People who leave cats or small dogs alone all day want to see them, talk to them and play with them from a phone. They need a tracked pet camera robot that drives about the home, gives a cat something bright to chase, and returns to its charger by itself. Nobody is there to help it, so it must recover when a pet knocks it over and must not drive down the stairs. Owners change the memory card and clear hair from the tracks themselves, without tools.

It lives indoors on hard floors and short rugs, among hair, dust and claws. It must use our existing dock, which it backs on to. The dock supplies 5 V at 2 A through two sprung contacts, 7 mm apart and 5.3 mm above the floor when free.

We assemble small household electronics by hand, with screwdrivers and small bench presses. Our toolmaker builds tools with two side slides at most.

| Target | Limit |
|---|---|
| Volume | 60,000 a year |
| Size | at most 105 mm across, 100 mm tall |
| Mass | at most 360 g |
| Speed on a hard floor | at least 0.65 m/s |
| Clearance under the body | at least 2.5 mm |
| Running time | 5 h at 1.6 W average |
| Full charge, camera asleep, 20 °C room | at most 3 h |
| Stop before a stair, driving forwards | from 0.45 m/s |
| Knocked over | rights itself |
| Cat standing on it | 5 kg |
| Picture | 1080p, at least 105° across the diagonal, day and night |
| Light for play | safe for the eyes at a glance |
| Room temperature, driving and charging | 5 to 35 °C |
| Factory cost | at most €45 |

# The design

**What the floor and the cat ask for**

1. **Track torque.** At 360 g each track carries 1.77 N. With a friction of 1 it slips at 1.77 N. The sprocket moves the track 48.9 mm a turn, an effective radius of 7.8 mm, so with the weight shared evenly the floor can ask for 13.7 mN·m. I estimate 9 mN·m for a turn on the spot.
2. **Wheel load.** A 5 kg cat plus the robot is 53 N. I let one wheel take all of it.

**Getting up again without arms**

3. **A ball.** A flat body can rest on its back and would need a powered arm to turn over. A ball weighted at the bottom rolls upright. It is 95 mm across and, cut off below for the tracks, 89.2 mm tall.
4. **Weight between the tracks.** The battery is the obvious ballast, but the lane between the tracks is 26.8 mm wide. Flat, the cell needs 34 mm; on edge, it leaves 6.9 mm each side, too little for a motor and its gears. So the drive's case and cover are die-cast zinc, about 63 g by estimate. They also hold the axles and take the motors' heat. The centre of mass then lies about 9 mm below the ball's centre. In plastic, with a sixth of the density, the pair loses about 52 g some 28 mm below the centre: (325 × 9 − 52 × 28) / 273 = 5.4 mm, where I estimate that righting needs about 8. A plastic case with separate ballast adds pieces and handling, which count against the cost aim.

**Hair in the tracks, a card inside**

5. **The whole drive comes out.** A belly hatch would reach the card but leave the tracks inside their arches. Instead the drive is a module in a bay. Two latches release it with 1.8 mm of thumb travel, at about 3 N shut and 5 N open. Behind it is the card's window. Two 4 mm pegs locate the module, and eighteen spring pins connect it.
6. **One way in.** Put in backwards, a fin on the cover meets two ribs 4.7 mm from home, before the cover reaches the spring pins.

**Enough torque under a low axle**

7. **Two gear stages.** The motor is a flat brushless outrunner, 16 × 6 mm, giving 1.6 mN·m rated and 3.5 peak. Direct drive falls short of 13.7. The axle is only 8.5 mm above the floor, so the output gear's tip radius stays at 4.3 mm. One stage with an 11-tooth pinion and module 0.3 teeth then allows about 27 teeth, or 2.5 to 1: 8.6 mN·m at peak, still short. Two stages, 11 to 52 and 11 to 20, give 8.6 to 1. At 80% efficiency that is 11 mN·m rated and 24 peak.
8. **Speed.** 0.65 m/s needs 6,860 rpm at the motor. At 2,800 rpm/V it runs free at 8,400 rpm on a nearly flat cell of 3.0 V.
9. **Axles.** Two bronze bushes carry each 3 mm output shaft. The outer one lies under the track's middle, so the track hardly bends the shaft. The idler's 3 mm pin stands 3.5 mm out to the track's middle: 53 × 3.5 / 2.65 = 70 MPa, where annealed 304 stainless steel yields at about 205.
10. **Tracks.** They are silicone, 9 mm wide, with two rows of 23 inner teeth. A flange on each wheel runs between the rows and keeps the track on. They are moulded short and stretched 2%, so there is no tensioner.

**Seeing up, ahead and over the edge**

11. **A fixed camera.** A tilting head needs a motor, a joint and a moving cable. The tracks already pan the robot. The 118° lens covers about 58° of height or more in a 16:9 picture, and looks 14.5° upward from about 53 mm above the floor.
12. **One smoked band.** A polycarbonate visor hides the icon lamps, night lamps, laser, range sensor and docking receivers, and passes their light. Separate windows would each need a seat and a bond. A silicone boot keeps the range sensor's own light from reflecting off the visor into its receiver.
13. **Stairs.** Four infrared sensors look down through clear windows: one ahead, one behind and one to each side. The front and rear ones point 29° below level and meet the floor 56 mm beyond their axles. Braking at 4.5 m/s² from the top speed of 0.65 m/s takes 46.9 mm, plus 3.3 mm for a 5 ms delay. At 37° they would look only 36 mm out, enough from 0.55 m/s. Harder braking pitches the robot over at about 9.81 × 19 / 33 = 5.6 m/s².

**Power in a closed ball**

14. **Cell.** 2.5 Ah at 3.7 V is 9.25 Wh, or 5.8 h at 1.6 W. It measures 52 × 34 × 13 mm and has 1.5 mm above it to swell.
15. **Dock.** Two gilded brass pads lie 4.7 mm above the floor, so they press the contacts down 0.6 mm.
16. **Heat.** A finned aluminium spreader gives the processor's heat to the air under the cap, away from the cell.

**A core that closes into a ball**

17. **One frame** holds the cell between two boards. The cap is screwed to it from below and the bowl from inside the bay, so no screw shows.
18. **Leaning moulds.** Bowl and visor leave their moulds along an axis leaning 15° forward. The visor's lower edge then lies above its widest line all round, without an undercut. The front drop sensor's window lies too high on the bowl to leave that way, so a slide forms it; the speaker's grille takes the bowl's other slide.

**Making, at 60,000 a year**

- Injection moulding: bowl, visor, cap, strip, lens ring, windows, frame, mask, pad carrier, wheels, cluster gears, latches and button. No tool has more than two slides.
- Die casting: case and cover, with draft inside; bores and threads are cut afterwards.
- Compression moulding: tracks and range boot.
- Stamping: motor plates, spreader and charging pads.
- Turning and hobbing: brass pinions and output gears. Output shafts are turned, milled and ground; idler pins are cold headed.
- Die cutting: icon films, lens gasket and battery tape. Latch springs are coiled.
- Circuit boards: five, of FR4, etched and reflowed.
- Bought: motors, bushes, dowels, clips, cell, camera, laser, speaker, microphone, antenna, sensors, processor, thermal pad, power switch, connectors, card and screws.

**Cables**

- No cable crosses a turning joint.
- Flat flexes join the motion, main and face boards and the camera; the other leads have plugs.
- The bowl's leads are long enough to plug with the bowl held 30 mm away.

**Assembly and service**

1. Build each motor on its plate with pinion, dowel and cluster gear. Screw the contact board into the cover.
2. Bond the pads' carrier into the case. Press in the bushes, then press the shafts into the output gears.
3. Drop in motors, latches and button. Plug the leads, screw on the cover, then fit wheels and tracks.
4. Put the card in its socket. Build boards, cell, spreader and face on the frame.
5. Bond strip, microphone, antenna and then the visor to the cap. Screw this top to the core and bond in the lens ring.
6. Fit windows, sensors and speaker to the bowl. Plug its leads and screw it on from the bay.
7. Latch the module into the ball.

The owner removes the module and the card by hand. Opening anything else needs a screwdriver.

**Check against the brief**

- Size: met, 95 mm across (limit 105) and 89.2 mm tall (limit 100).
- Mass: 325 g by estimate, 35 g under the limit; to be weighed.
- Speed: to be tested under load; the motor has 18% of its free speed in hand on a 3.0 V cell.
- Clearance: met, 3.1 mm under the output gears' wells, where 2.5 is asked.
- Running time: met with a new cell, 5.8 h from its nominal energy. 5 h takes 8 Wh, or 86% of that, so an aged cell and a 5 °C room are still to be timed.
- Charge: to be timed; I estimate 2.3 h at 1.7 A. In a 20 °C room I expect the cell at 35 to 40 °C, so the charger keeps its full current up to 41 °C. Halved above 36 °C, it would take 2.5 / 0.85 = 2.9 h before the slower last part.
- Stairs: to be tested, forwards and in reverse. From 0.45 m/s 25 mm are needed, and from 0.65 m/s 50; 56 are available. The guard is always on, and speed is held to 0.65 m/s both ways: from 0.75 m/s, which the motors could reach, it would need 66 mm. The front and rear sensors see the floor at a slant from about 39 mm away, so how they read dark and glossy floors is to be tested too.
- Righting: to be tested. The tracks' outer corners stand about 4 mm outside the ball and the cap's rear lip about 14 mm, and it must roll over both.
- 5 kg cat: to be tested on the shells and wheels; the axles bear it.
- Picture: met by day, 1080p and 118° against 105°; how far the 850 nm lamps reach at night is to be tested.
- Play light: to be tested; the laser is rated 0.4 mW, and Class 2 of IEC 60825-1 allows 1 mW.
- Room temperature: to be tested. At full current I estimate the cell at 15 to 20 K above the room, and charging stops at 45 °C, so full current alone would stop it in rooms above 25 to 30 °C. The charger therefore cuts its current in steps above 41 °C. The charging heat falls at least as fast as the current: half gives 10 K at most, or 45 °C in a 35 °C room, and a quarter 5 K, or 40 °C. Charging takes longer in warm rooms, and is to be timed at 20 and 35 °C. Driving is to be tested.
- Card and hair without tools: met for the card, 11 × 15 mm behind a 16.5 × 16 mm window, and for hair on the tracks, which come out with the module. Not shown for hair wound in behind the wheels: a clip or a pressed pin holds each one on.
- Dock: met in spacing and height; the pads lie 7 mm apart and press its contacts down 0.6 mm. Returning by itself is open: the receivers need a 38 kHz infrared beacon, and whether your dock has one is to be asked.
- Volume: the tooling suits it; the time for hand assembly is to be tested.
- Cost: not costed, so the €45 stays open until parts, tools and assembly are quoted and added up. The fixed camera, the zinc without ballast, and drive pieces shared by both sides serve it.
- Other weak spots: the hubs have no seals against hair, only close gaps; if hair gets in on trial, they need guards, or wheels that pull off by hand. Short rugs, claws, and dust on the drop sensors' windows are to be tried too. There is no stop button, though holding the power button disables both motor drivers.

design.py (build123d, millimetres) builds the pieces and their assembly, and ends with product, the parts list, where each made piece names the folder of its shop programs. Its other words: bodies: what moves as one, the first standing still; joins: how the copies of a body hold; joints: a tree, each at 0 in the pose drawn; after: joints that move first; holds_by: the pair that keeps a setting, or hand, or load; stops: copies that meet at the end of a range; couples: gears, screws, belts and cables; followers: pushed along until they touch; rolls: how it runs on the floor; springs: their two ends; cables: drawn only; order: each copy with the way it comes from, and how far; show: about six seconds of the product at work; comes_out: pulls right out; along: threaded on before the wire is fixed; yearly: how many are made in a year; spec: the ratings, loads, sizes and flows of such a product; aside: pushed off its place meanwhile; drives: what moves each axis. Part 1 of 3:

FILE: design.py
"""It faces -y; its left hand is +x."""

from functools import cache
from math import acos, atan2, cos, degrees, pi, radians, sin, sqrt, tan

from build123d import *


# The ball
BALL_R = 47.5
HEIGHT = 89.2
BALL_Z = HEIGHT - BALL_R
LOWER_SEAM = (4.7, -14.1, 0.3, -3.2, -0.8)  # elevation of a seam round the ball: degrees of cos(0), cos(bearing), cos(2 bearing) ...
UPPER_SEAM = (37.2, 6.8, 1.9, -2.8)
LAP, LAP_R, LAP_PLAY = 2, 46.45, 0.08  # tongue behind each seam: degrees high, radius of its rebate
DRAFT, CAST_DRAFT = 0.6, 1.7  # the die castings' inside corners are R0.4, and are drawn sharp

# Thread-forming screws for plastics, and machine screws for metal
SCREW_D, SCREW_L = 2, 6
METAL_SCREW_D, TAP_DRILL, METAL_CLEAR_D, SHORT_SCREW_L, COVER_SCREW_L = 1.6, 1.25, 1.9, 3, 5
PILOT_D, CLEAR_D, BOSS_D = 1.6, 2.3, 4.3

# Bowl
BOWL_WALL, BOWL_THROAT = 2.4, 44.6
BOWL_LEAN = 15  # bowl and visor leave their moulds along an axis that leans forward, square to their seam
BAY_X, BAY_Y, BAY_CORNER = 24.8, 29.3, 3
BAY_KNEE, BAY_FLARE_X, BAY_FLARE_Y = 13.7, 4.7, 19  # the mouth flares below the knee, by so much at the floor
ROOF_Z, BAY_WALL = 24.6, 1.8
MOUTH_ROUND = 0.8
GROOVE_ROUND = 0.8  # inside, where the bay meets the wall
POST_X, POST_Y, POST_RECESS = 15, 22.2, 0.5  # frame posts
BAY_PEG_X, BAY_PEG_Y, BAY_PEG_D, BAY_PEG_H = 7, -7, 4, 1.1
GUIDE_Y, GUIDE_T = 15, 1.4  # four ribs under the roof lead the drive module on to its pegs
GUIDE_ROWS = ((ROOF_Z + 0.1, 12.95, 19), (22.4, 13, 18.2), (18, 15.8, 17))  # height, inner and outer edge
# The drive module's key: back to front, a fin on its cover meets two ribs in the bay before the cover reaches the spring pins
KEY_RIB_X, KEY_RIB_Y, KEY_FIN_W, KEY_T, KEY_PLAY = 5, -25, 15, 1.4, 0.3
CARD_Y, CARD_WINDOW = 8, (16.5, 16)
WINDOW_BACK, WINDOW_TAPER = 44.5, 6
CHIN_WINDOW = ((0, -29), (10, 3.6))  # bearing and elevation, width and height; a second one looks behind
FLANK_WINDOW = ((84, -44.5), (11, 6.8))
SPEAKER_AT = (180, -2.5)
SPEAKER_SEAT, SPEAKER_DISH = 43.5, 1
SPEAKER_D, SPEAKER_H, SPEAKER_RIM, SPEAKER_RIM_H, SPEAKER_TRAY, SPEAKER_FLOOR, SPEAKER_CUP, SPEAKER_VENT = 20, 4, 1.6, 0.5, 2, 14.6, 10, 1.6
DROP_SENSOR, DROP_NOSE = (8.6, 2.6, 1.8), (7, 1.1, 1.9)  # the black nose touches the back of its pane
DROP_WELL, DROP_WELL_PITCH = (1.8, 0.7, 1.4), 4.4  # emitter and detector lie each in a well of its own
GRILLE, GRILLE_RAYS = ((4.8, 0.9), (6.4, 1), (8, 1.2)), 18  # rings of holes: radius, diameter

# Visor and lens
VISOR_WALL = 2.2
LENS_TILT = 14.5
RING_D, RING_BORE, RING_FACE, RING_BEVEL = 13.2, 8.8, 47.35, 0.4
RING_CONE = 31
LENS_FACE, LENS_D, LENS_FACE_D, GLASS_D = 45.8, 8, 6.6, 3.2

# Cap
CAP_WALL, CAP_LEAN = 2.2, 25  # it leaves its mould backward, along the underside of the lip
LIP_OUT, LIP_ABOVE, LIP_SWEEP = 15, 10.3, 86  # lip: radial height, degrees over the seam, degrees to each side
LIP_HOLLOW, LIP_FALL, CROWN_TOP = 1.6, 2.4, 88.8  # powers of the neck's curve and of the crown's; elevation of the last section
NECK_ROWS, CROWN_ROWS = (0, 0.3, 0.62, 0.91), (0.028, 0.16, 0.38, 0.63, 0.86, 1)  # sections, as shares of their height; the lip's round lies between
STRIP_X, STRIP_W, STRIP_END_Z = 22, 3, 80
STRIP_T = 1.2
CAP_POST_X, CAP_POST_Y, CAP_POST_Z, CAP_POST_D, CAP_PILOT_L = 31.2, (-9, 13), 63.5, 4.8, 9.5  # feet of the four posts that are screwed to the frame
MIC_X, MIC_Y, MIC_TOP, MIC_D, MIC_H, MIC_PORT = STRIP_X - 0.6, -8, 38.4, 5.2, 2.4, 1.5  # on the cap's leaning axes; it hears through a notch in the strip
AERIAL_X, AERIAL_Y, AERIAL_LOW, AERIAL = 13, -5, 34, (20, 5, 0.2)  # on the cap's leaning axes

# Frame, battery and boards
CELL = (52, 34, 13)
TAPE, TAPE_T = (40, 24), 0.5
BOARD_T, BOARD_CORNER = 1.2, 4
MOTION_BOARD, MOTION_Z = (56, 65), 28.2
MAIN_BOARD, MAIN_Z = (50, 51), 47.8
CRADLE_X, CRADLE_Y, CRADLE_Z, CRADLE_RIM, FRAME_WALL = 26.5, 17.5, 31.4, 44, 1.4
POST_D, SPIGOT_D, MID_POST_Y = 5.2, 4, 23.2
TOWER_X, TOWER_HALF, SHELF_X, SHELF_T, FENCE_H, GUSSET_T = 28.5, 4.4, 34.2, 1.6, 1.2, 1.3
CHEEK_X, CHEEK_BOSS_L, CHEEK_HOLES = 23.7, 4.8, (-28.5, -23.5)
BACK_X, BACK_Y, BACK_TOP, RECEIVER_Z = 4.5, 27, 67, 63
CHIP, CHIP_H = 10, 0.9
CARD, CARD_SOCKET = (11, 15, 0.8), (13.6, 14.5, 1.9)  # microSD
THERMAL_PAD_T, THERMAL_SQUEEZE = 2, 0.5
SPREADER, SPREADER_L, SPREADER_T, SPREADER_TONGUE, SPREADER_FIN, SPREADER_ROUND = (19.6, 34), 52.3, 1, 6.5, 12, 1.5
SPREADER_HOLE_D = CLEAR_D + 0.2
SPREADER_Z = MAIN_Z + BOARD_T + CHIP_H + THERMAL_PAD_T - THERMAL_SQUEEZE

# The face: x across, y up, z along the lens from the ball's centre
FACE_BOARD, FACE_Z, FACE_T = (46.6, 27), 31, 1
MASK, MASK_Z, MASK_T = (50.4, 29), 33.6, 1.2
CAMERA_BOARD, CAMERA_SCREW_X, HOLDER_D = (22, 10.2, 1), 8.5, 10
HOOD_D, HOOD_TOP = 13.6, 42.8
GASKET_D, GASKET_T = 14.6, 3  # squeezed by a third
ICON_X, ICON_Y, ICON_PITCH, ICON_CELL, ICON_WALL, ICON_FACET = 16.3, 9.5, 7.4, 6.2, 1.2, 43.9
FILM = (16.5, 8.4, 0.2)
NIGHT_LAMP, FRONT_RECEIVER = (16.5, -1.5), (15, -9.5)
RANGE_DIP, RANGE_Z = 4, 42.65  # the range sensor looks square through the visor; its 18 degree cone sweeps the floor from 170 ahead
RANGE_BOARD, RANGE_CHIP, RANGE_PEG_X, RANGE_PEG_D = (16.4, 7, 1), (4.4, 2.4, 1), 6, 1.3
RANGE_BOOT, RANGE_SKIRT, BOOT_STRETCH, RANGE_HOLE_D, RANGE_HOLE_PITCH = (6.2, 4.3, 0.8), 0.7, 1.08, 1.3, 2.6  # squeezed by a fifth, it parts emitter from receiver up to the visor
LASER_D, LASER_L, LASER_NOSE, LASER_DIP = 4, 10, (0, 16.9, 39.7), 7.5  # it dips to strike the floor half a metre ahead
LASER_DRIVER = (3.4, 0.8, 3)  # the small board at its rear end
EAR_BACK, EAR_Y = 20.5, (-7.6, -1)

# Tracks and wheels
AXLE_Y, AXLE_Z = 19, 8.5
TRACK_X, TRACK_W, TRACK_T, TRACK_SHOULDER = 17.9, 9, 1.5, 1
TRACK_Y = AXLE_Y - 0.65  # moulded short: the wheels stretch it 2%, to 0.85 N in each run
TREAD_W, TREAD_DEEP, TREAD_GROOVE = 4.6, 0.3, 0.9
LUGS, RUN_TEETH = 9, 7  # on the sprocket, and in one straight run
TRACK_TEETH, TRACK_PITCH = LUGS + 2 * RUN_TEETH, 2 * AXLE_Y / RUN_TEETH
TOOTH_H, TOOTH_ROOT, TOOTH_TIP, TOOTH_ROW = 0.9, 3, 2, (0.8, 3.6)
WHEEL_R = AXLE_Z - TRACK_T
WHEEL_W, WHEEL_DISH_R, HUB_D, HUB_END = 8.6, 4.6, 5.2, 22.6
FLANGE_W, WEB_X, WEB_T, LUG = 1.2, 19.15, 1.2, (2, 1.3)  # a lug's root and tip
AXLE_D, PIN_HEAD = 3, (4.4, 0.8)

# Gearing and motors
FIRST_MODULE, SECOND_MODULE, SHIFT, BACKLASH = 0.3, 0.4, 0.3, 0.14  # pinions are shifted out and wheels in; each tooth is thinned by this share of its module
PINION_TEETH, CLUSTER_TEETH, OUTPUT_TEETH = 11, 52, 20  # 4.73 x 1.82 = 8.6 to 1
RATIO, EFFICIENCY = CLUSTER_TEETH * OUTPUT_TEETH / PINION_TEETH**2, 0.8
MOTOR_RATED, MOTOR_PEAK = 1.6, 3.5  # mN m; at the sprocket 11 and 24, where a turn on the spot takes 9 at a friction of 1
CLUSTER_ANGLE, MOTOR_Z = 125, 15
FIRST_CENTRES = FIRST_MODULE * (PINION_TEETH + CLUSTER_TEETH) / 2
SECOND_CENTRES = SECOND_MODULE * (PINION_TEETH + OUTPUT_TEETH) / 2
CLUSTER_Y = AXLE_Y + SECOND_CENTRES * cos(radians(CLUSTER_ANGLE))
CLUSTER_Z = AXLE_Z + SECOND_CENTRES * sin(radians(CLUSTER_ANGLE))
MOTOR_Y = CLUSTER_Y - sqrt(FIRST_CENTRES**2 - (MOTOR_Z - CLUSTER_Z) ** 2)
MOTOR_D, MOTOR_L, MOTOR_BASE, MOTOR_PILOT, MOTOR_SCREW_R, MOTOR_SHAFT_D = 16, 6, 2.4, 4, 5, 1.5
PLATE_X, PLATE_T, PLATE_Y, PLATE_Z, PLATE_R = 6.3, 1, (-4.8, 27.2), 10.5, 7.6
GEAR_X, PINION_W, PINION_BORE, BIG_W, CLUSTER_W, THRUST_HUB = 7.45, 2.5, 1.45, 1.5, 4.2, (4, 0.25)
GEAR_RECESS = (12, 0.4)  # the cluster's web is sunk, so that the stub of its gate clears the motor plate
DOWEL_D, DOWEL_L, DOWEL_BORE = 2, 5, 1.98
OUTPUT_X, OUTPUT_W, OUTPUT_BORE, GEAR_GRIP, BORE_LEAD = 9.6, 1.9, 2, 0.03, 0.3
CLUSTER_WELL, OUTPUT_WELL, WELL_WALL, WELL_PLAY = 8.35, 4.5, 0.9, 0.4  # the output gear's well holds it upright and within 0.25 of its axis while its shaft is pressed in
SHAFT_D, SHAFT_END, FLAT, CLIP = 2.97, 23.9, 1.1, (1.9, 4.5, 0.5)  # E-clip DIN 6799: groove, outside, thickness
SHAFT_CHAMFER, SPROCKET_END, CLIP_GROOVE = 0.3, 22.4, (22.5, 23.1)
BUSH_D, BUSH_L, BUSH_BORE, BUSH_BOSS_D, BUSH_BOSS_END = 5, 3, 4.98, 7.4, 19
BUSH_X = (11.55, 16.1)  # the bushes stand proud of the zinc, captive between the gear and the sprocket, and take their end thrust
SPROCKET_CUP = BUSH_BOSS_D / 2 + 0.5
IDLER_BOSS_D, IDLER_BOSS, PIN_BORE, PIN_TIP, KNURL_L = 6, (7.5, 14.4), 2.95, 9.3, 4.5

# Drive case and cover: die-cast zinc. They take the wheels' blows and the motors' heat, and lie so low that the ball rights itself
BELLY_Z, BELLY_FLAT, BELLY_END_Z = 5.4, 9, 9
CASE_X, CASE_Y, CASE_RIM, CASE_WALL, CASE_SIDE = 12.8, 28.8, 18.1, 1.2, 1.1
CASE_END, CASE_FRONT_SIDE = 24.2, 1.9  # where the screws' blocks begin; the side walls ahead of the motors
HOOD_Y, HOOD_LEAD, CASE_SCREW, CASE_PEG, LOCATING_PEG_D = 23.9, 0.6, (10, 26.2), (5, 25.8), 1.5
LATCH_Z, LATCH_W, LATCH_T, LATCH_BACK, LATCH_TRAVEL = 14.8, 7, 3.1, 16.4, 1.8
BOLT_W, BOLT_TIP, BOLT_CLEAR = 5, 30.5, 0.2
THUMB_W, THUMB_Y, THUMB_Z, KEEPER_Y = 5.4, (22.9, 25.1), 5.9, 16  # the cover lies over the latch from KEEPER_Y outward
SPRING_Y, SPRING_Z, SPRING_FREE, SPRING_D, SPRING_WIRE, SPRING_COILS = 16.2, 11.2, 9.7, 3.4, 0.4, 8  # 3 N shut, 4.9 N open, low down near the thumb's line
SPRING_L = THUMB_Y[0] - SPRING_Y
BUTTON_Y, BUTTON_D, BUTTON_SKIRT_D, BUTTON_SEAT, BUTTON_PLAY, BUTTON_DISH_D = -10.4, 6.2, 7.6, 7.6, 0.3, 9
SWITCH_W, SWITCH_BODY, SWITCH_H, SWITCH_KNOB, SWITCH_TRAVEL = 6, 3.5, 4.3, 3.5, 0.25
# The charging pads lie in the lane between the gear wells, and lower than all else in it: the dock's contacts stand 5.3 high
PAD_X, PAD_Y, PAD_W, PAD_T, PAD_Z, PAD_SUNK = 3.5, (-1.7, 8.6), 4.4, 0.4, 4.7, 0.2
PAD_TAB, PAD_NECK, PAD_CORNER = (2.4, 4.4), 0.8, 0.5
CARRIER_X, CARRIER_Y, CARRIER_RIM, CARRIER_SEAT = 7, (-3.8, 9.8), 1, 5.9  # the pads' insulator
CONTACT_X, CONTACT_Y, CONTACT_Z, CONTACT_T, CONTACT_SCREW = 11.3, (-22.4, -0.4), 21.4, 1, (9, -2.8)
POGO_Y, POGO_WAYS, POGO_PITCH = -18.3, 9, 2  # two rows of spring pins

# Sockets, each in its board's x and y
LINK_X, FACE_FLEX_X = -18.6, 16.5  # both sockets of a flat cable lie in line, with their rows along x
BATTERY_SOCKET, LINK_LOW_SOCKET = (23, 24.8), (LINK_X, 27.5)
DROP_SOCKETS = ((-8, -29), (24.5, -24.5), (-24.5, -24.5), (8, 29))  # these and the speaker's open outward at their board's edge, below the visor
LINK_HIGH_SOCKET, CAMERA_SOCKET, FACE_HIGH_SOCKET = (LINK_X, 12), (-20, -10.5), (FACE_FLEX_X, -7.8)
SPEAKER_SOCKET, MIC_SOCKET, RECEIVER_SOCKET, AERIAL_SOCKET = (8.4, 22), (-7.8, 21.8), (21, 0.5), (21, 20)
FACE_SOCKET, LASER_SOCKET, RANGE_SOCKET = (FACE_FLEX_X, 8), (-18.5, 9.5), (7, -10)
PLUG_H, SIDE_PLUG_H, SIDE_MOUTH, FLEX_SOCKET_H = 4.3, 3, 2.6, 5.8
MOTOR_SOCKET, PAD_SOCKET = (8.3, -13.5), (0, -3.9)

CENTRE = Vector(0, 0, BALL_Z)
SIDES = (1, -1)
ON_BASE = (Align.CENTER, Align.CENTER, Align.MIN)
HANGING = (Align.CENTER, Align.CENTER, Align.MAX)


def on_ball(bearing, elevation, radius=BALL_R):
    a, e = radians(bearing), radians(elevation)
    return CENTRE + Vector(sin(a) * cos(e), -cos(a) * cos(e), sin(e)) * radius


def facing(bearing, elevation):
    """Axes at the ball's centre: z points out through that place on the ball, y up."""
    return Plane(CENTRE, x_dir=(cos(radians(bearing)), sin(radians(bearing)), 0), z_dir=on_ball(bearing, elevation) - CENTRE)


FACE = facing(0, LENS_TILT)
BOWL_AXES = facing(0, 90 - BOWL_LEAN)
CAP_AXES = facing(0, 90 + CAP_LEAN)
SPEAKER_AXES = facing(*SPEAKER_AT)
WINDOWS = [(facing(*CHIN_WINDOW[0]), CHIN_WINDOW[1])] + [(facing(s * FLANK_WINDOW[0][0], FLANK_WINDOW[0][1]), FLANK_WINDOW[1]) for s in SIDES]
WINDOWS += [(facing(180, CHIN_WINDOW[0][1]), CHIN_WINDOW[1])]  # looks behind
LASER_AXES = Plane(LASER_NOSE, x_dir=(1, 0, 0), z_dir=(0, -sin(radians(LENS_TILT + LASER_DIP)), cos(radians(LENS_TILT + LASER_DIP))))
RANGE_AXES = facing(0, -RANGE_DIP).offset(RANGE_Z)  # on the back of the range board
POSTS = [(sx * POST_X, sy * POST_Y) for sx in SIDES for sy in SIDES]
MID_POSTS = [(0, s * MID_POST_Y) for s in SIDES]
CAP_POSTS = [Plane((s * CAP_POST_X, y, CAP_POST_Z), x_dir=(1, 0, 0), z_dir=CAP_AXES.z_dir) for s in SIDES for y in CAP_POST_Y]
CASE_SCREWS = [(sx * CASE_SCREW[0], sy * CASE_SCREW[1]) for sx in SIDES for sy in SIDES]
CONTACT_SCREWS = [(s * CONTACT_SCREW[0], CONTACT_SCREW[1]) for s in SIDES]
CASE_PEGS = [(CASE_PEG[0], s * CASE_PEG[1]) for s in SIDES]  # both on the left: the cover fits one way only
EAR_HOLES = [FACE.to_local_coords(Vector(0, y, CRADLE_RIM)) for y in CHEEK_HOLES]


def axle(side, x, y, z, turn=0):
    """Axes of a piece that turns about x: z points outward on that side, and x stands `turn` degrees from +y toward +z."""
    return Plane((side * x, y, z), x_dir=(0, cos(radians(turn)), sin(radians(turn))), z_dir=(side, 0, 0))


def icon_facet(side):
    middle = Vector(side * ICON_X, ICON_Y, sqrt(ICON_FACET**2 - ICON_X**2 - ICON_Y**2))
    return Plane(middle, x_dir=Vector(0, 1, 0).cross(middle), z_dir=middle)


def block(x, y, z, draft=0):
    """A block between pairs of coordinates. It has its size at the first z, and grows by the draft toward the second."""
    (wide, narrow), height = z[::-1] if draft > 0 else z, abs(z[1] - z[0])
    growth = 2 * height * tan(radians(max(draft, 0)))
    with BuildPart() as part:
        with BuildSketch():
            Rectangle(abs(x[1] - x[0]) + growth, abs(y[1] - y[0]) + growth)
        extrude(amount=height, taper=abs(draft))
    return Plane((sum(x) / 2, sum(y) / 2, wide), x_dir=(1, 0, 0), z_dir=(0, 0, narrow - wide)) * part.part


def turned(*profile):
    """A solid of revolution about z through points (radius, z)."""
    with BuildPart() as part:
        with BuildSketch(Plane.XZ):
            with BuildLine():
                Polyline(*profile, close=True)
            make_face()
        revolve(axis=Axis.Z)
    return part.part


def prism(points, x):
    """An outline of points (y, z), drawn along x from one place to the other."""
    with BuildPart() as part:
        with BuildSketch(Plane.YZ.offset(x[0])):
            with BuildLine():
                Polyline(*points, close=True)
            make_face()
        extrude(amount=x[1] - x[0], dir=(1, 0, 0))
    return part.part


def spindle(d, z, parting):
    """A post that passes a mould's parting: it has its size at its longer end, and is thickest at the parting."""
    slope = tan(radians(DRAFT))
    waist = d / 2 + max(parting - z[0], z[1] - parting) * slope
    return turned((0, z[0]), (waist - (parting - z[0]) * slope, z[0]), (waist, parting), (waist - (z[1] - parting) * slope, z[1]), (0, z[1]))


def peg(d, z, draft=DRAFT):
    """A round post or cored hole on the z axis. It has its size at the first z, and grows by the draft toward the second."""
    return turned((0, z[0]), (d / 2, z[0]), (d / 2 + abs(z[1] - z[0]) * tan(radians(draft)), z[1]), (0, z[1]))


def ball(radius):
    return Solid.make_sphere(radius, Plane(CENTRE))


def seam(terms, bearing):
    return sum(term * cos(radians(k * bearing)) for k, term in enumerate(terms))


def ring_through(point):
    """A closed curve through point(bearing), all round the ball."""
    bearings = range(0, 360, 10)
    return Wire([Edge.make_spline([point(a) for a in bearings], periodic=True, parameters=list(range(len(bearings) + 1)))])


@cache
def above(terms, lift=0.0):
    """All that lies above a seam, or `lift` degrees higher: the seam's faces point at the ball's centre."""
    ring = ring_through(lambda a: on_ball(a, seam(terms, a) + lift, 4 * BALL_R)).edge()
    rim = Wire([ring.trim(k / 6, (k + 1) / 6) for k in range(6)])
    return Solid.make_loft([Vertex(CENTRE), rim, Vertex(0, 0, 12 * BALL_R)], ruled=True)


# ---------------------------------------------------------------- shells


@cache
def bay(wall=0.0):
    """The drive bay, or its outside with a wall. The rear wall leans with the bowl's axis."""
    lean = tan(radians(BOWL_LEAN + 1))
    rows = ((wall / 2, BAY_X + BAY_FLARE_X, BAY_Y + BAY_FLARE_Y, BAY_Y + ROOF_Z * lean),
            (BAY_KNEE + wall / 2, BAY_X, BAY_Y, BAY_Y + (ROOF_Z - BAY_KNEE) * lean),
            (ROOF_Z + wall, BAY_X - 0.2, BAY_Y, BAY_Y - wall / 2 * lean))
    with BuildPart() as part:
        for z, x, front, rear in rows:
            with BuildSketch(Plane.XY.offset(z)), Locations((0, (rear - front) / 2)):
                RectangleRounded(2 * (x + wall), front + rear + 2 * wall, BAY_CORNER + wall)
        loft(ruled=True)
    return part.part


def window_plug(size, past=0.0):
    """The tapered room of a drop sensor's window, from its back outward."""
    shrink = (BALL_R - WINDOW_BACK + past) * tan(radians(WINDOW_TAPER))
    x, y = (side / 2 - shrink for side in size)
    return block((-x, x), (-y, y), (WINDOW_BACK - past, BALL_R + 1), WINDOW_TAPER)


@cache
def window_reliefs():
    """The way of the steel that forms each window's lower walls: it leaves upward along the bowl's axis. The front window has a slide instead."""
    reliefs, reach = [], BALL_R - 0.08
    for axes, size in WINDOWS[1:]:
        for wall in window_plug(size, 0.2).faces().filter_by(Axis.Z, reverse=True):
            left, right = (Vector(corner) for corner in wall.vertices().group_by(Axis.Z)[0])
            rim = [Vector(corner) for corner in wall.vertices().group_by(Axis.Z)[-1].sort_by_distance(right)]
            ways = ((right, rim[0]), ((left + right) / 2, (rim[0] + rim[1]) / 2), (left, rim[1]))
            edge = [low + (high - low) * ((reach - low.length) / (high.length - low.length)) for low, high in ways]
            if (axes * wall).normal_at().dot(BOWL_AXES.z_dir) < 0:
                reliefs.append(Solid.extrude(axes * Face(Wire.make_polygon([left, right, *edge])), BOWL_AXES.z_dir * 9))
    return reliefs


def front_catch():
    return block((-BOLT_W / 2 - 0.4, BOLT_W / 2 + 0.4), (-BAY_Y + 0.5, -BAY_Y - BAY_WALL - 0.3), (LATCH_Z, LATCH_Z + 7.5))


def rear_catch():
    """The way of the steel that forms the top of the rear latch's ledge."""
    with BuildPart() as way:
        for step, grow in ((0, 0), (14, 0.5)):
            with BuildSketch(Plane(Vector(0, BAY_Y + 1.5, LATCH_Z) + BOWL_AXES.z_dir * step)):
                Rectangle(BOLT_W + 2.4 + grow, 3.4 + grow)
        loft(ruled=True)
    return way.part


def guide_rib(side, y):
    """A rib beside the drive module, with a slope that leads it to the middle. It leans with the bowl's axis."""
    with BuildPart() as rib:
        for z, inner, outer in GUIDE_ROWS:
            with BuildSketch(Plane.XY.offset(z)), Locations((side * (inner + outer) / 2, y + (ROOF_Z - z) * tan(radians(BOWL_LEAN)))):
                Rectangle(outer - inner, GUIDE_T - 2 * (ROOF_Z - z) * tan(radians(1)))
        loft(ruled=True)
    return rib.part


def grille_pins(under=0.0):
    way, rays = BOWL_AXES.y_dir, [2 * pi * k / GRILLE_RAYS for k in range(GRILLE_RAYS)]
    return [Solid.make_cylinder((d - under) / 2, 7, Plane(SPEAKER_AXES.from_local_coords((r * sin(a), r * cos(a), BALL_R)) - way * 5.5, z_dir=way)) for r, d in GRILLE for a in rays]


@cache
def make_bowl(under=0.0):
    """Its mould asks for the grille's holes a little `under` size."""
    inner = BALL_R - BOWL_WALL
    throat_z = -sqrt(inner**2 - BOWL_THROAT**2)
    with BuildPart() as room:
        with BuildSketch(Plane(CENTRE, x_dir=(0, -cos(radians(BOWL_LEAN)), -sin(radians(BOWL_LEAN))), z_dir=(-1, 0, 0))):
            with BuildLine():
                RadiusArc((0, -inner), (BOWL_THROAT, throat_z), -inner)
                Polyline((BOWL_THROAT, throat_z), (BOWL_THROAT + (15 - throat_z) * tan(radians(DRAFT)), 15), (0, 15), (0, -inner))
            make_face()
        revolve(axis=Axis(CENTRE, BOWL_AXES.z_dir))
        split(bisect_by=Plane.XY.offset(2))
        add(bay(BAY_WALL), mode=Mode.SUBTRACT)
        fillet([e for e in room.faces().filter_by(GeomType.SPHERE).edges() if e.bounding_box().max.Z < ROOF_Z - 2], GROOVE_ROUND)
        with Locations(SPEAKER_AXES.offset(SPEAKER_SEAT)):  # flat seat, dished for the cone's stroke
            Cylinder(14, 3, align=ON_BASE, mode=Mode.SUBTRACT)
            Cone(8.3, 3.8, SPEAKER_DISH, align=ON_BASE)
        for side in SIDES:  # two ribs cradle the speaker
            lug = SPEAKER_AXES.from_local_coords((side * 6, -8, SPEAKER_SEAT - 0.4))
            rib = Plane(lug, x_dir=(1, 0, 0), z_dir=BOWL_AXES.z_dir) * block((-0.6, 0.6), (-1.6, 1.6), (1, -9), DRAFT)
            add(rib - SPEAKER_AXES.offset(SPEAKER_SEAT - 5) * Solid.make_cylinder(10.1, 8), mode=Mode.SUBTRACT)
    with BuildPart() as bowl:
        add(ball(BALL_R))
        split(bisect_by=Plane.XY.offset(1))
        add(bay(), mode=Mode.SUBTRACT)
        mouth = bowl.faces().filter_by(GeomType.SPHERE)[0].edges()
        fillet([e for e in mouth if e.position_at(0.5).Z < (BAY_KNEE + 3 if e.geom_type == GeomType.CIRCLE else ROOF_Z)], MOUTH_ROUND)
        add(above(LOWER_SEAM), mode=Mode.SUBTRACT)
        add(split(ball(LAP_R - LAP_PLAY), Plane.XY.offset(ROOF_Z + BAY_WALL + 1), mode=Mode.PRIVATE) - above(LOWER_SEAM, LAP))  # tongue
        add(room.part, mode=Mode.SUBTRACT)
        with BuildSketch(Plane.YZ):  # ledge of the rear latch
            with BuildLine():
                Polyline((BAY_Y, LATCH_Z), (BAY_Y + 0.2, LATCH_Z - 0.6), (BAY_Y + 4.2, LATCH_Z - 3), (BAY_Y + 3.6, LATCH_Z), close=True)
            make_face()
        extrude(amount=BOLT_W / 2 + 1, both=True)
        add([front_catch(), rear_catch()], mode=Mode.SUBTRACT)
        with Locations(*[(s * BAY_PEG_X, BAY_PEG_Y) for s in SIDES]):
            add(peg(BAY_PEG_D, (ROOF_Z, ROOF_Z - BAY_PEG_H), -BOWL_LEAN - 2))
        add([guide_rib(sx, sy * GUIDE_Y) for sx in SIDES for sy in SIDES])
        with Locations(*[(s * KEY_RIB_X, 0) for s in SIDES]):  # key ribs
            add(block((-KEY_T / 2, KEY_T / 2), (-BAY_Y - BAY_WALL / 2, KEY_RIB_Y), (ROOF_Z, CASE_RIM + CASE_WALL + KEY_PLAY), -1))
        with Locations(*POSTS):
            add(peg(SPIGOT_D + 0.1, (ROOF_Z + BAY_WALL - POST_RECESS, ROOF_Z + BAY_WALL + 0.1), BOWL_LEAN + 5), mode=Mode.SUBTRACT)
        with BuildSketch(mode=Mode.PRIVATE) as openings:
            with Locations(*POSTS):
                SlotOverall(CLEAR_D + 0.4, CLEAR_D, rotation=90)
            with Locations((0, POGO_Y)):
                RectangleRounded(POGO_WAYS * POGO_PITCH + 1.6, 2 * POGO_PITCH + 1.6, 0.8)
            with Locations((0, CARD_Y)):
                RectangleRounded(*CARD_WINDOW, 1)
        for opening in openings.faces():
            add(Solid.extrude(opening.translate(Vector(0, 0, ROOF_Z + 0.65) - BOWL_AXES.z_dir), BOWL_AXES.z_dir * 2.6), mode=Mode.SUBTRACT)
        add([axes * window_plug(size, 0.2) for axes, size in WINDOWS], mode=Mode.SUBTRACT)
        add(window_reliefs() + grille_pins(under), mode=Mode.SUBTRACT)
    return bowl.part


def make_window(size):
    with BuildPart() as window:
        add(window_plug(size))
        Sphere(BALL_R, rotation=(90, 0, 0), mode=Mode.INTERSECT)
        with Locations((0, 0, WINDOW_BACK)):
            Box(DROP_NOSE[0] + 0.2, DROP_NOSE[1] + 0.2, DROP_NOSE[2], align=ON_BASE, mode=Mode.SUBTRACT)  # takes the sensor's nose and leaves a thin pane
    return window.part


def make_chin_window():
    return make_window(CHIN_WINDOW[1])


def make_flank_window():
    return make_window(FLANK_WINDOW[1])


RING_RIM = sqrt(BALL_R**2 - (RING_D / 2) ** 2)


def ring_radius(z):
    return RING_D / 2 + (z - RING_RIM) * tan(radians(RING_CONE))


def ring_seat():
    low, high = RING_RIM - VISOR_WALL - 0.5, RING_RIM + 1
    return turned((0, low), (ring_radius(low), low), (ring_radius(high), high), (0, high))


@cache
def make_visor():
    with BuildPart() as visor:
        with BuildSketch(Plane(CENTRE, x_dir=FACE.y_dir, z_dir=FACE.x_dir)):  # the wall's section, from the lens ring's seat round to the back
            Circle(BALL_R)
            Circle(BALL_R - VISOR_WALL, mode=Mode.SUBTRACT)
            low, high = RING_RIM - VISOR_WALL - 0.5, RING_RIM + 1
            Polygon((5, -2 * BALL_R), (2 * BALL_R, 0), (2 * BALL_R, high), (ring_radius(high), high), (ring_radius(low), low), align=None, mode=Mode.INTERSECT)
        revolve(axis=Axis(CENTRE, FACE.z_dir))
        add(above(LOWER_SEAM), mode=Mode.INTERSECT)
        add(ball(LAP_R) - above(LOWER_SEAM, LAP + 0.2), mode=Mode.SUBTRACT)  # rebate for the bowl's tongue
        add(above(UPPER_SEAM, LAP), mode=Mode.SUBTRACT)
        add(above(UPPER_SEAM) - ball(LAP_R - LAP_PLAY), mode=Mode.SUBTRACT)  # leaves a tongue for the cap
    return visor.part


def make_lens_ring():
    low, bore = RING_RIM - VISOR_WALL + 0.15, RING_BORE / 2
    with BuildPart() as ring:
        add(turned((bore, low), (ring_radius(low), low), (RING_D / 2, RING_RIM), (RING_D / 2 - 0.2, RING_FACE), (bore + RING_BEVEL, RING_FACE), (bore, RING_FACE - RING_BEVEL)))
    return ring.part


@cache
def cap_body(inset=0.0):
    """The cap's skin, or a skin `inset` under it: the ball, swelling behind into a hollow neck and a crown that meet in the lip."""

    def point(bearing, neck=1.0, crown=0.0):
        foot = seam(UPPER_SEAM, bearing) + inset
        lip = foot + LIP_ABOVE - 0.65 * inset
        swell = (LIP_OUT - 0.7 * inset) * max(1 - ((bearing - 180) / LIP_SWEEP) ** 2, 0) ** 2
        return on_ball(bearing, foot + (lip - foot) * neck + (CROWN_TOP - lip) * crown, BALL_R - inset + swell * neck**LIP_HOLLOW * (1 - crown) ** LIP_FALL)

    neck = [ring_through(lambda a: point(a, neck=share)) for share in NECK_ROWS]
    lip = ring_through(lambda a: (point(a, neck=NECK_ROWS[-1]) + point(a) * 2 + point(a, crown=CROWN_ROWS[0])) / 4)
    crown = [ring_through(lambda a: point(a, crown=share)) for share in CROWN_ROWS]
    steps = {0: (), STRIP_T: ((-1, BALL_R - inset),), CAP_WALL: ((-1, LAP_R), (inset, LAP_R))}[inset]  # the room ends in the rebate for the visor's tongue
    skirt = [ring_through(lambda a: on_ball(a, seam(UPPER_SEAM, a) + lift, radius)) for lift, radius in steps]
    lofts = [Shell.make_loft([Vertex(CENTRE), *skirt, neck[0]], ruled=True), *[Shell.make_loft(rings) for rings in (neck, [neck[-1], lip, crown[0]], crown)]]
    return Solid(Shell([*[face for shell in lofts for face in shell.faces()], Face(crown[-1])]))


@cache
def strip_room():
    across = (STRIP_X - STRIP_W / 2, STRIP_X + STRIP_W / 2)
    way = block(across, (-BALL_R, BALL_R), (66, 100)) - block((0, BALL_R), (-20, 20), (50, 76)) - block((0, BALL_R), (20, 60), (50, STRIP_END_Z))
    return way - cap_body(STRIP_T)


def cap_post(axes, length=30):
    """A post for a screw from below, on the cap's leaning axis."""
    return axes * (peg(CAP_POST_D, (0, length)) - peg(PILOT_D, (0, CAP_PILOT_L), -DRAFT))


@cache
def cap_room():
    with BuildPart() as room:
        add(cap_body(CAP_WALL))
        add([cap_post(axes) for axes in CAP_POSTS], mode=Mode.SUBTRACT)
        add(CAP_AXES * block((AERIAL_X - 1.1, AERIAL_X), (AERIAL_Y - 11, AERIAL_Y + 11), (AERIAL_LOW, 55), DRAFT), mode=Mode.SUBTRACT)
        socket = peg(MIC_D + 2.2, (MIC_TOP - MIC_H, 55)) - peg(MIC_D, (MIC_TOP, 56), -DRAFT) - peg(MIC_D, (MIC_TOP, MIC_TOP - MIC_H - 1), 0)
        duct = peg(MIC_PORT + 1.6, (MIC_TOP, 55))  # the microphone's boot seals on its end
        add([CAP_AXES * Pos(MIC_X, MIC_Y) * solid for solid in (socket, duct)], mode=Mode.SUBTRACT)
    return room.part


def mic_port():
    return CAP_AXES * Pos(MIC_X, MIC_Y) * peg(MIC_PORT, (MIC_TOP, 56), 0)


def mic_notch():
    return CAP_AXES * Plane((MIC_X, MIC_Y, MIC_TOP), x_dir=(0, 1, 0), z_dir=(1, 0, 0)).location * block((-MIC_PORT / 2 - 0.1, MIC_PORT / 2 + 0.1), (0, 10), (MIC_PORT / 2, -STRIP_W), DRAFT)


@cache
def make_cap():
    with BuildPart() as cap:
        add(cap_body())
        add(cap_room(), mode=Mode.SUBTRACT)
        add([cap_post(axes, 7) for axes in CAP_POSTS])  # their feet reach below the seam
        add([strip_room(), mic_port()], mode=Mode.SUBTRACT)
    return cap.part


@cache
def make_cap_strip():
    with BuildPart() as strip:
        add(strip_room())
        add(cap_body(), mode=Mode.INTERSECT)
        add([cap_body(CAP_WALL), mic_notch()], mode=Mode.SUBTRACT)
    return strip.part


# ---------------------------------------------------------------- frame and face


def on_shelf(axes, along, above):
    """A point (y, z) of a tower's shelf, which lies square to the cap's post."""
    return tuple(axes.from_local_coords((0, along, above)))[1:]


def under_shelf(axes, y):
    return y, CAP_POST_Z - SHELF_T / cos(radians(CAP_LEAN)) - (y - axes.origin.Y) * tan(radians(CAP_LEAN))


def tower(axes):
    """A tower for one of the cap's posts: a plate, a shelf with a fence that locates the post, and a gusset."""
    side, y = (1 if axes.origin.X > 0 else -1), axes.origin.Y
    front, fence, back = on_shelf(axes, -CAP_POST_D / 2 - 1.4, 0), on_shelf(axes, CAP_POST_D / 2 + 0.1, FENCE_H), y + TOWER_HALF
    top = under_shelf(axes, back)[1] + 1
    with BuildPart() as part:
        add(block((side * CRADLE_X, side * (TOWER_X + 1)), (y - TOWER_HALF, back), (front[1], CRADLE_RIM), DRAFT))
        split(bisect_by=Plane((side * TOWER_X, 0, 0), z_dir=(-side, 0, 0)))
        add(prism([front, on_shelf(axes, CAP_POST_D / 2 + 0.1, 0), fence, (back - 0.1, fence[1]), under_shelf(axes, back), under_shelf(axes, front[0])], sorted((side * TOWER_X, side * SHELF_X))))
        for x, thick, low in ((TOWER_X, GUSSET_T, CRADLE_RIM + 3), (SHELF_X, GUSSET_T - 0.2, top - 2)):
            with BuildSketch(Plane.YZ.offset(side * x)), Locations((back - GUSSET_T / 2, (top + low) / 2)):
                Rectangle(thick, top - low)
        loft(ruled=True)
        with BuildSketch(Plane.XY.offset(CAP_POST_Z - 4)), Locations(tuple(axes.from_local_coords((0, 0, -SHELF_T / 2)))[:2]):
            SlotOverall(CLEAR_D + 0.5, CLEAR_D, rotation=90)
        extrude(amount=6, mode=Mode.SUBTRACT)
    return part.part


def cheek_pilots(side):
    return [axle(side, 0, y, CRADLE_RIM) * peg(PILOT_D, (CHEEK_X - CHEEK_BOSS_L, CHEEK_X), 0) for y in CHEEK_HOLES]


def cell_room():
    return block((-CRADLE_X, CRADLE_X), (-CRADLE_Y, CRADLE_Y), (CRADLE_Z + FRAME_WALL, BACK_TOP + 5), DRAFT)


def lead_notch():
    return block((20.5, 25.5), (CRADLE_Y - 1, CRADLE_Y + 3), (CRADLE_RIM - 6, BACK_TOP), 3)


@cache
def make_frame():
    wall, rim, board_top = FRAME_WALL, CRADLE_RIM, MOTION_Z + BOARD_T
    outer_x, outer_y, foot = CRADLE_X + wall, CRADLE_Y + wall, ROOF_Z + BAY_WALL - POST_RECESS
    with BuildPart() as frame:
        add(block((-outer_x, outer_x), (-outer_y, outer_y), (CRADLE_Z, rim), DRAFT))
        add(block((1 - POST_X, POST_X - 1), (-POST_Y - 1.5, BACK_Y + wall + 0.3), (rim - wall, rim), DRAFT))  # shelves that tie the posts
        add(block((-BACK_X, BACK_X), (BACK_Y, BACK_Y + wall - 0.2), (BACK_TOP, rim), DRAFT))  # wall for the rear docking receivers
        for x, y in POSTS + MID_POSTS:
            add(block((x - 0.5, x + 0.5), (y, y * CRADLE_Y / abs(y)), (CRADLE_Z + 0.5, rim), DRAFT))
        with Locations(*POSTS):
            add(spindle(POST_D, (board_top, MAIN_Z), rim))
            add(peg(SPIGOT_D, (foot, board_top)))
        with Locations(*MID_POSTS):
            add(spindle(BOSS_D, (board_top, SPREADER_Z), rim))
        add([tower(axes) for axes in CAP_POSTS])
        for sx in SIDES:
            add(block((sx * (CHEEK_X - 1.7), sx * (CHEEK_X - 0.4)), (CHEEK_HOLES[0], -CRADLE_Y), (rim - 5, rim), DRAFT))
            add([axle(sx, 0, y, rim) * peg(BOSS_D, (CHEEK_X - CHEEK_BOSS_L, CHEEK_X), 0) for y in CHEEK_HOLES])
        add([cell_room(), lead_notch()], mode=Mode.SUBTRACT)
        add([hole for s in SIDES for hole in cheek_pilots(s)], mode=Mode.SUBTRACT)
        add([hole for way in SIDES for hole in frame_pilots(way)], mode=Mode.SUBTRACT)
    return frame.part


def frame_pilots(way):
    """The cored holes that open upward (1) or downward (-1); a web stays between each pair."""
    ends = {1: (MAIN_Z, SPREADER_Z), -1: (ROOF_Z + BAY_WALL - POST_RECESS, MOTION_Z + BOARD_T)}[way]
    return [Pos(*at) * peg(PILOT_D, (end, web + way * 0.6), -DRAFT) for places, web, end in zip((POSTS, MID_POSTS), (37, 40), ends) for at in places]


def ear_x(z, outside=True):
    """Where the outer or inner face of the mask's ear lies, at that depth."""
    lean = (MASK_Z - z) * tan(radians(DRAFT))
    return MASK[0] / 2 - lean if outside else CHEEK_X - 0.05 + lean


def ear_holes(side):
    return [Plane((0, at.Y, at.Z), z_dir=(side, 0, 0)) * peg(CLEAR_D, (CHEEK_X - 0.5, MASK[0] / 2 + 1), 0) for at in EAR_HOLES]


def range_post(side):
    """A post with a peg for the range board, on the face's axes: it holds the board close behind the visor."""
    seat = Plane(FACE.location.inverse() * RANGE_AXES.location)
    at = seat.from_local_coords((side * RANGE_PEG_X, 0, RANGE_BOARD[2] / 2))
    with BuildPart() as post, Locations((at.X, at.Y)):
        add(peg(RANGE_PEG_D + 1.7, (at.Z + 1, MASK_Z)))
        split(bisect_by=seat, keep=Keep.BOTTOM)
        add(peg(RANGE_PEG_D, (at.Z + 0.5, at.Z - 2)))
    return post.part


@cache
def make_mask():
    front, board = MASK_Z + MASK_T, FACE_Z + FACE_T
    with BuildPart() as mask:
        with BuildSketch(Plane.XY.offset(MASK_Z)):
            RectangleRounded(*MASK, 3.5)
        extrude(amount=MASK_T)
        add(peg(HOOD_D, (HOOD_TOP, front)))
        with Locations(*[(s * CAMERA_SCREW_X, 0) for s in SIDES]):
            add(spindle(BOSS_D, (board + CAMERA_BOARD[2], 38.5), MASK_Z))
        for side in SIDES:
            with BuildSketch(Plane.XY.offset(front), mode=Mode.PRIVATE) as cells, Locations((side * ICON_X, ICON_Y)):
                RectangleRounded(ICON_PITCH + ICON_CELL + 2 * ICON_WALL, ICON_CELL + 2 * ICON_WALL, 1.5)
            add(split(extrude(cells.sketch, amount=10, taper=DRAFT, mode=Mode.PRIVATE), icon_facet(side), Keep.BOTTOM, Mode.PRIVATE))
            extrude(cells.sketch.moved(Pos(0, 0, -MASK_T)), amount=board + 0.1 - MASK_Z)  # light-tight down to the board
            add(block((side * ear_x(MASK_Z, False), side * ear_x(MASK_Z)), EAR_Y, (MASK_Z, EAR_BACK), -DRAFT))
            add(block((side * 5, side * 9), (-FACE_BOARD[1] / 2, 1.1 - FACE_BOARD[1] / 2), (board + 0.1, MASK_Z)))  # the board's lower rests
        add([range_post(side) for side in SIDES])
        add(block((-3.3, 3.3), (MASK[1] / 2 - 0.8, LASER_NOSE[1] + 2.6), (MASK_Z, 38.5), -DRAFT))
        with BuildSketch(LASER_AXES), Locations((0, 3)):  # the laser's trough
            SlotOverall(LASER_D + 6.06, LASER_D + 0.06, rotation=90)
        extrude(amount=-LASER_L, mode=Mode.SUBTRACT)
        add(mask_openings() + [hole for s in SIDES for hole in ear_holes(s)], mode=Mode.SUBTRACT)
    return mask.part


def mask_openings():
    low, high, cell = FACE_Z, BALL_R, (0.1 - ICON_CELL / 2, ICON_CELL / 2 - 0.1)
    holes = [peg(HOLDER_D + 0.6, (low, high))]
    for side in SIDES:
        holes += [Pos(side * ICON_X + k * ICON_PITCH / 2, ICON_Y) * block(cell, cell, (low, high), DRAFT) for k in SIDES]
        holes += [Pos(side * NIGHT_LAMP[0], NIGHT_LAMP[1]) * peg(4.6, (low, high)), Pos(side * CAMERA_SCREW_X, 0) * peg(PILOT_D, (low, high), 0)]
        holes += [Pos(side * FRONT_RECEIVER[0], FRONT_RECEIVER[1]) * block((-4.2, 4.2), (-2.9, 2.9), (low, high), DRAFT)]
    return holes


def make_icon_film():
    with BuildPart() as film:
        with BuildSketch():
            RectangleRounded(FILM[0], FILM[1], 1.5)
        extrude(amount=FILM[2])
    return film.part


def make_lens_gasket():
    with BuildPart() as gasket:
        with BuildSketch():
            Circle(GASKET_D / 2)
            Circle(LENS_D / 2, mode=Mode.SUBTRACT)
        extrude(amount=GASKET_T)
    return gasket.part


def make_range_boot():
    """It lies on the sensor at z = 0, and its skirt is stretched round it."""
    with BuildPart() as boot:
        with BuildSketch(Plane.XY.offset(-RANGE_SKIRT)):
            RectangleRounded(*RANGE_BOOT[:2], 1)
            with GridLocations(RANGE_HOLE_PITCH, 0, 2, 1):
                Circle(RANGE_HOLE_D / 2, mode=Mode.SUBTRACT)
        extrude(amount=RANGE_SKIRT + RANGE_BOOT[2])
        Box(RANGE_CHIP[0] / BOOT_STRETCH, RANGE_CHIP[1] / BOOT_STRETCH, RANGE_SKIRT, align=HANGING, mode=Mode.SUBTRACT)
    return boot.part


def make_battery_tape():
    with BuildPart() as tape:
        with BuildSketch():
            RectangleRounded(*TAPE, 2)
        extrude(amount=TAPE_T)
    return tape.part


def make_thermal_pad():
    with BuildPart() as pad:
        with BuildSketch():
            RectangleRounded(CHIP, CHIP, 1)
        extrude(amount=THERMAL_PAD_T)
    return pad.part


def spreader_outline():
    with BuildSketch() as outline:
        Rectangle(SPREADER[0] + 2, SPREADER[1])
        Rectangle(SPREADER_TONGUE, SPREADER_L)
        fillet(outline.vertices().filter_by_position(Axis.X, -SPREADER_TONGUE, SPREADER_TONGUE).filter_by_position(Axis.Y, -MID_POST_Y, MID_POST_Y), SPREADER_ROUND)
        with Locations(*MID_POSTS):
            Circle(SPREADER_HOLE_D / 2, mode=Mode.SUBTRACT)
    return outline.sketch


def make_spreader():
    """Two fins are bent up: they give the processor's heat to the air under the cap, away from the cell."""
    with BuildPart() as spreader:
        with BuildSketch(Plane.XZ):
            with Locations((0, SPREADER_FIN)):
                RectangleRounded(SPREADER[0], 2 * SPREADER_FIN, 2 * SPREADER_T)
                RectangleRounded(SPREADER[0] - 2 * SPREADER_T, 2 * (SPREADER_FIN - SPREADER_T), SPREADER_T, mode=Mode.SUBTRACT)
        extrude(amount=SPREADER_L / 2, both=True)
        extrude(spreader_outline(), amount=SPREADER_FIN, mode=Mode.INTERSECT)
    return spreader.part


# ---------------------------------------------------------------- circuit boards


def make_motion_board():
    with BuildPart() as board:
        with BuildSketch():
            RectangleRounded(*MOTION_BOARD, BOARD_CORNER)
            with Locations(*POSTS):
                Circle(SPIGOT_D / 2 + 0.2, mode=Mode.SUBTRACT)
            with Locations(*MID_POSTS):
                Circle(CLEAR_D / 2 + 0.1, mode=Mode.SUBTRACT)
        extrude(amount=BOARD_T)
    return board.part


def make_main_board():
    with BuildPart() as board:
        with BuildSketch():
            RectangleRounded(*MAIN_BOARD, BOARD_CORNER)
            with Locations(*POSTS):
                Circle(CLEAR_D / 2 + 0.1, mode=Mode.SUBTRACT)
            with Locations(*[(x, y * (1 + 2 / MID_POST_Y)) for x, y in MID_POSTS]):
                SlotCenterToCenter(4, BOSS_D + 1.1, rotation=90, mode=Mode.SUBTRACT)
        extrude(amount=BOARD_T)
    return board.part

def make_face_board():
    with BuildPart() as board:
        with BuildSketch():
            RectangleRounded(*FACE_BOARD, 2)
            with Locations(*[(s * CAMERA_SCREW_X, 0) for s in SIDES]):
                Circle(CLEAR_D / 2, mode=Mode.SUBTRACT)
        extrude(amount=FACE_T)
    return board.part


def make_range_board():
    with BuildPart() as board:
        with BuildSketch():
            RectangleRounded(*RANGE_BOARD[:2], 1)
            with Locations(*[(s * RANGE_PEG_X, 0) for s in SIDES]):
                Circle(RANGE_PEG_D / 2 + 0.25, mode=Mode.SUBTRACT)
        extrude(amount=RANGE_BOARD[2])
    return board.part


def make_contact_board():
    with BuildPart() as board:
        with BuildSketch():
            with Locations((0, sum(CONTACT_Y) / 2)):
                RectangleRounded(2 * CONTACT_X, CONTACT_Y[1] - CONTACT_Y[0], 1)
            with Locations(*CONTACT_SCREWS):
                Circle(METAL_CLEAR_D / 2, mode=Mode.SUBTRACT)
        extrude(amount=CONTACT_T)
    return board.part


# ---------------------------------------------------------------- drive module


def belly(lift=0.0):
    """The side view of the case from its belly, or from `lift` above it, to over its rim."""
    return [(-CASE_Y, CASE_RIM + 1), (-CASE_Y, BELLY_END_Z + lift), (-BELLY_FLAT, BELLY_Z + lift), (BELLY_FLAT, BELLY_Z + lift), (CASE_Y, BELLY_END_Z + lift), (CASE_Y, CASE_RIM + 1)]


def gear_wells(side, wall=0.0):
    """The troughs that the cluster and the output gear dip into, or their outsides."""
    wells = []
    for y, z, radius, x in ((CLUSTER_Y, CLUSTER_Z, CLUSTER_WELL, (GEAR_X, OUTPUT_X)), (AXLE_Y, AXLE_Z, OUTPUT_WELL, (OUTPUT_X - WELL_PLAY, CASE_X))):
        x, top = (side * (x[0] - wall), side * (CASE_X + 1 if wall else x[1])), BELLY_END_Z + (wall / 2 or CASE_WALL)
        with BuildPart() as well:
            add(axle(side, 0, y, z) * peg(2 * (radius + wall), (0, CASE_X), 0))
            add(block(x, (-CASE_Y, CASE_Y), (z - radius - wall, top), CAST_DRAFT), mode=Mode.INTERSECT)
        wells.append(well.part)
    return wells


def plate_slot(side):
    return block((side * (PLATE_X - 0.03), side * (PLATE_X + PLATE_T + 0.03)), (PLATE_Y[0] - 0.05, PLATE_Y[1] + 0.05), (PLATE_Z, CASE_RIM + 1), DRAFT)


def rib(x, y, top=CASE_RIM):
    """A wall in the drive case: it has its size at its top."""
    return block(x, y, (top, BELLY_Z - 1.5), CAST_DRAFT)


def latch_housing(end):
    """The walls round a latch: guides, rails that carry it and stop its tab, and a trough and seat for the spring."""
    seat, stop, trough = SPRING_Y - 1.3, THUMB_Y[0] - LATCH_TRAVEL, SPRING_D / 2 + 0.4
    walls = [rib((-LATCH_W / 2 - 1, LATCH_W / 2 + 1), (end * (seat + 0.2), end * (SPRING_Y - 0.15)), LATCH_Z),
             rib((-LATCH_W / 2, LATCH_W / 2), (end * (seat + 0.5), end * (stop - 0.4)), SPRING_Z - SPRING_D / 2 - 0.1)]
    for s in SIDES:
        walls += [rib((s * (LATCH_W / 2 + 0.25), s * (PLATE_X - 0.45)), (end * (seat + 0.1), end * CASE_Y)),
                  rib((s * trough, s * (LATCH_W / 2 + 1)), (end * (seat + 0.5), end * stop), LATCH_Z),
                  rib((s * (THUMB_W / 2 + 0.35), s * (LATCH_W / 2 + 1)), (end * (stop - 1), end * CASE_Y), LATCH_Z),
                  rib((s * (LATCH_W / 2 + 1), s * CASE_X), (end * CASE_END, end * CASE_Y))]
    return walls


@cache
def case_room():
    inside, end, floor, top = CASE_X - CASE_SIDE, CASE_Y - CASE_WALL, BELLY_Z - 1.5, CASE_RIM + 1
    with BuildPart() as room:
        add(prism(belly(CASE_WALL), (-CASE_X, CASE_X)))
        add([well for s in SIDES for well in gear_wells(s)])
        add(block((-inside, inside), (-end + 0.35, end - 0.35), (floor, top), CAST_DRAFT), mode=Mode.INTERSECT)
        ribs = [wall for s in SIDES for wall in latch_housing(s)]
        for s in SIDES:
            ribs += [rib((s * (PLATE_X - 1.2), s * CASE_X), (PLATE_Y[0] - 1.2, PLATE_Y[0] + 1.4)),
                     rib((s * (CASE_X - CASE_FRONT_SIDE + 0.4), s * CASE_X), (-CASE_Y, MOTOR_Y - 3)),
                     axle(s, 0, -AXLE_Y, AXLE_Z) * peg(IDLER_BOSS_D, (PLATE_X - 1, CASE_X), 0),
                     rib((s * (PLATE_X - 1), s * CASE_X), (-AXLE_Y - IDLER_BOSS_D / 2, -AXLE_Y + IDLER_BOSS_D / 2), AXLE_Z)]
        ribs += [Pos(0, BUTTON_Y) * (peg(BUTTON_SKIRT_D + 2.2, (13, floor), CAST_DRAFT) - peg(BUTTON_SKIRT_D + 0.2, (BUTTON_SEAT, top), CAST_DRAFT))]
        add(ribs, mode=Mode.SUBTRACT)
        add(Pos(0, BUTTON_Y) * peg(BUTTON_SKIRT_D + 0.2, (BUTTON_SEAT, top), CAST_DRAFT))
        add([plate_slot(s) & block((-CASE_X, CASE_X), y, (0, top)) for s in SIDES for y in ((-CASE_Y, 0), (SPRING_Y - 2, CASE_Y))])
    return room.part


def case_cores(side):
    """What the side core of that side forms: a lead for the bushes' bore."""
    return [axle(side, 0, AXLE_Y, AXLE_Z) * peg(BUSH_BORE - 0.5, (BUSH_BOSS_END, CASE_X - CASE_SIDE - 0.2), -2)]


def carrier_room(play=0.0):
    """The charging pads' carrier, or with play its place in the case: a plate in a recess, and a plug that fills a window in the floor."""
    x, (front, back) = CARRIER_X + play, (CARRIER_Y[0] - play, CARRIER_Y[1] + play)
    return [block((-x, x), (front, back), (CARRIER_SEAT, PAD_Z + PAD_T - PAD_SUNK), CAST_DRAFT),
            block((CARRIER_RIM - x, x - CARRIER_RIM), (front + CARRIER_RIM, back - CARRIER_RIM), (BELLY_Z + CASE_WALL, CARRIER_SEAT), CAST_DRAFT)]


def belly_openings():
    """The holes and recesses that the case's die forms from below."""
    hole, dish = BUTTON_D / 2 + 0.15, BUTTON_DISH_D / 2
    holes = [Pos(0, BUTTON_Y) * turned((0, BUTTON_SEAT), (hole, BUTTON_SEAT), (hole, BELLY_Z + dish - hole), (dish + 1, BELLY_Z - 1), (0, BELLY_Z - 1)), *carrier_room(0.1)]
    return holes + [block((-THUMB_W / 2 - 0.2, THUMB_W / 2 + 0.2), (s * (THUMB_Y[0] - LATCH_TRAVEL + 0.15), s * (CASE_Y - CASE_WALL - 0.4)), (BELLY_END_Z + CASE_WALL, 0), CAST_DRAFT) for s in SIDES]


@cache
def case_casting():
    with BuildPart() as case:
        add(prism(belly(), (-CASE_X, CASE_X)))
        add([well for s in SIDES for well in gear_wells(s, WELL_WALL)])
        for s in SIDES:
            add(axle(s, 0, -AXLE_Y, AXLE_Z) * peg(IDLER_BOSS_D, (IDLER_BOSS[0], CASE_X), 0))
        add(block((-CASE_X - 1, CASE_X + 1), (-CASE_Y, CASE_Y), (CASE_RIM, 0), -1), mode=Mode.INTERSECT)
        for s in SIDES:
            add(axle(s, 0, AXLE_Y, AXLE_Z) * peg(BUSH_BOSS_D, (BUSH_BOSS_END, CASE_X), CAST_DRAFT))
            add(axle(s, 0, -AXLE_Y, AXLE_Z) * peg(IDLER_BOSS_D, (CASE_X, IDLER_BOSS[1]), -CAST_DRAFT))
        add(case_room(), mode=Mode.SUBTRACT)
        add([block((-BOLT_W / 2 - 0.2, BOLT_W / 2 + 0.2), (s * (CASE_Y - 3), s * (CASE_Y + 1)), (LATCH_Z, CASE_RIM + 1), CAST_DRAFT) for s in SIDES], mode=Mode.SUBTRACT)
        with Locations(*CASE_PEGS):
            add(peg(LOCATING_PEG_D, (CASE_RIM, CASE_RIM + CASE_WALL), -5))
        add(belly_openings() + [core for s in SIDES for core in case_cores(s)], mode=Mode.SUBTRACT)
    return case.part


def drilled(d, depth, lead=0.0):
    """A hole from z = 0 downward, with a chamfer at its mouth and the drill's point under its depth."""
    mouth = [(d / 2 + lead, 0), (d / 2, -lead)] if lead else [(d / 2, 0)]
    return turned((0, 0), *mouth, (d / 2, -depth), (0, -depth - 0.3 * d))


COVER_THREAD = COVER_SCREW_L - CASE_WALL + 0.7  # depth of the tapped holes
PIN_DEPTH = IDLER_BOSS[1] - PIN_TIP - 0.2  # the pin's tip stops on the drill's cone
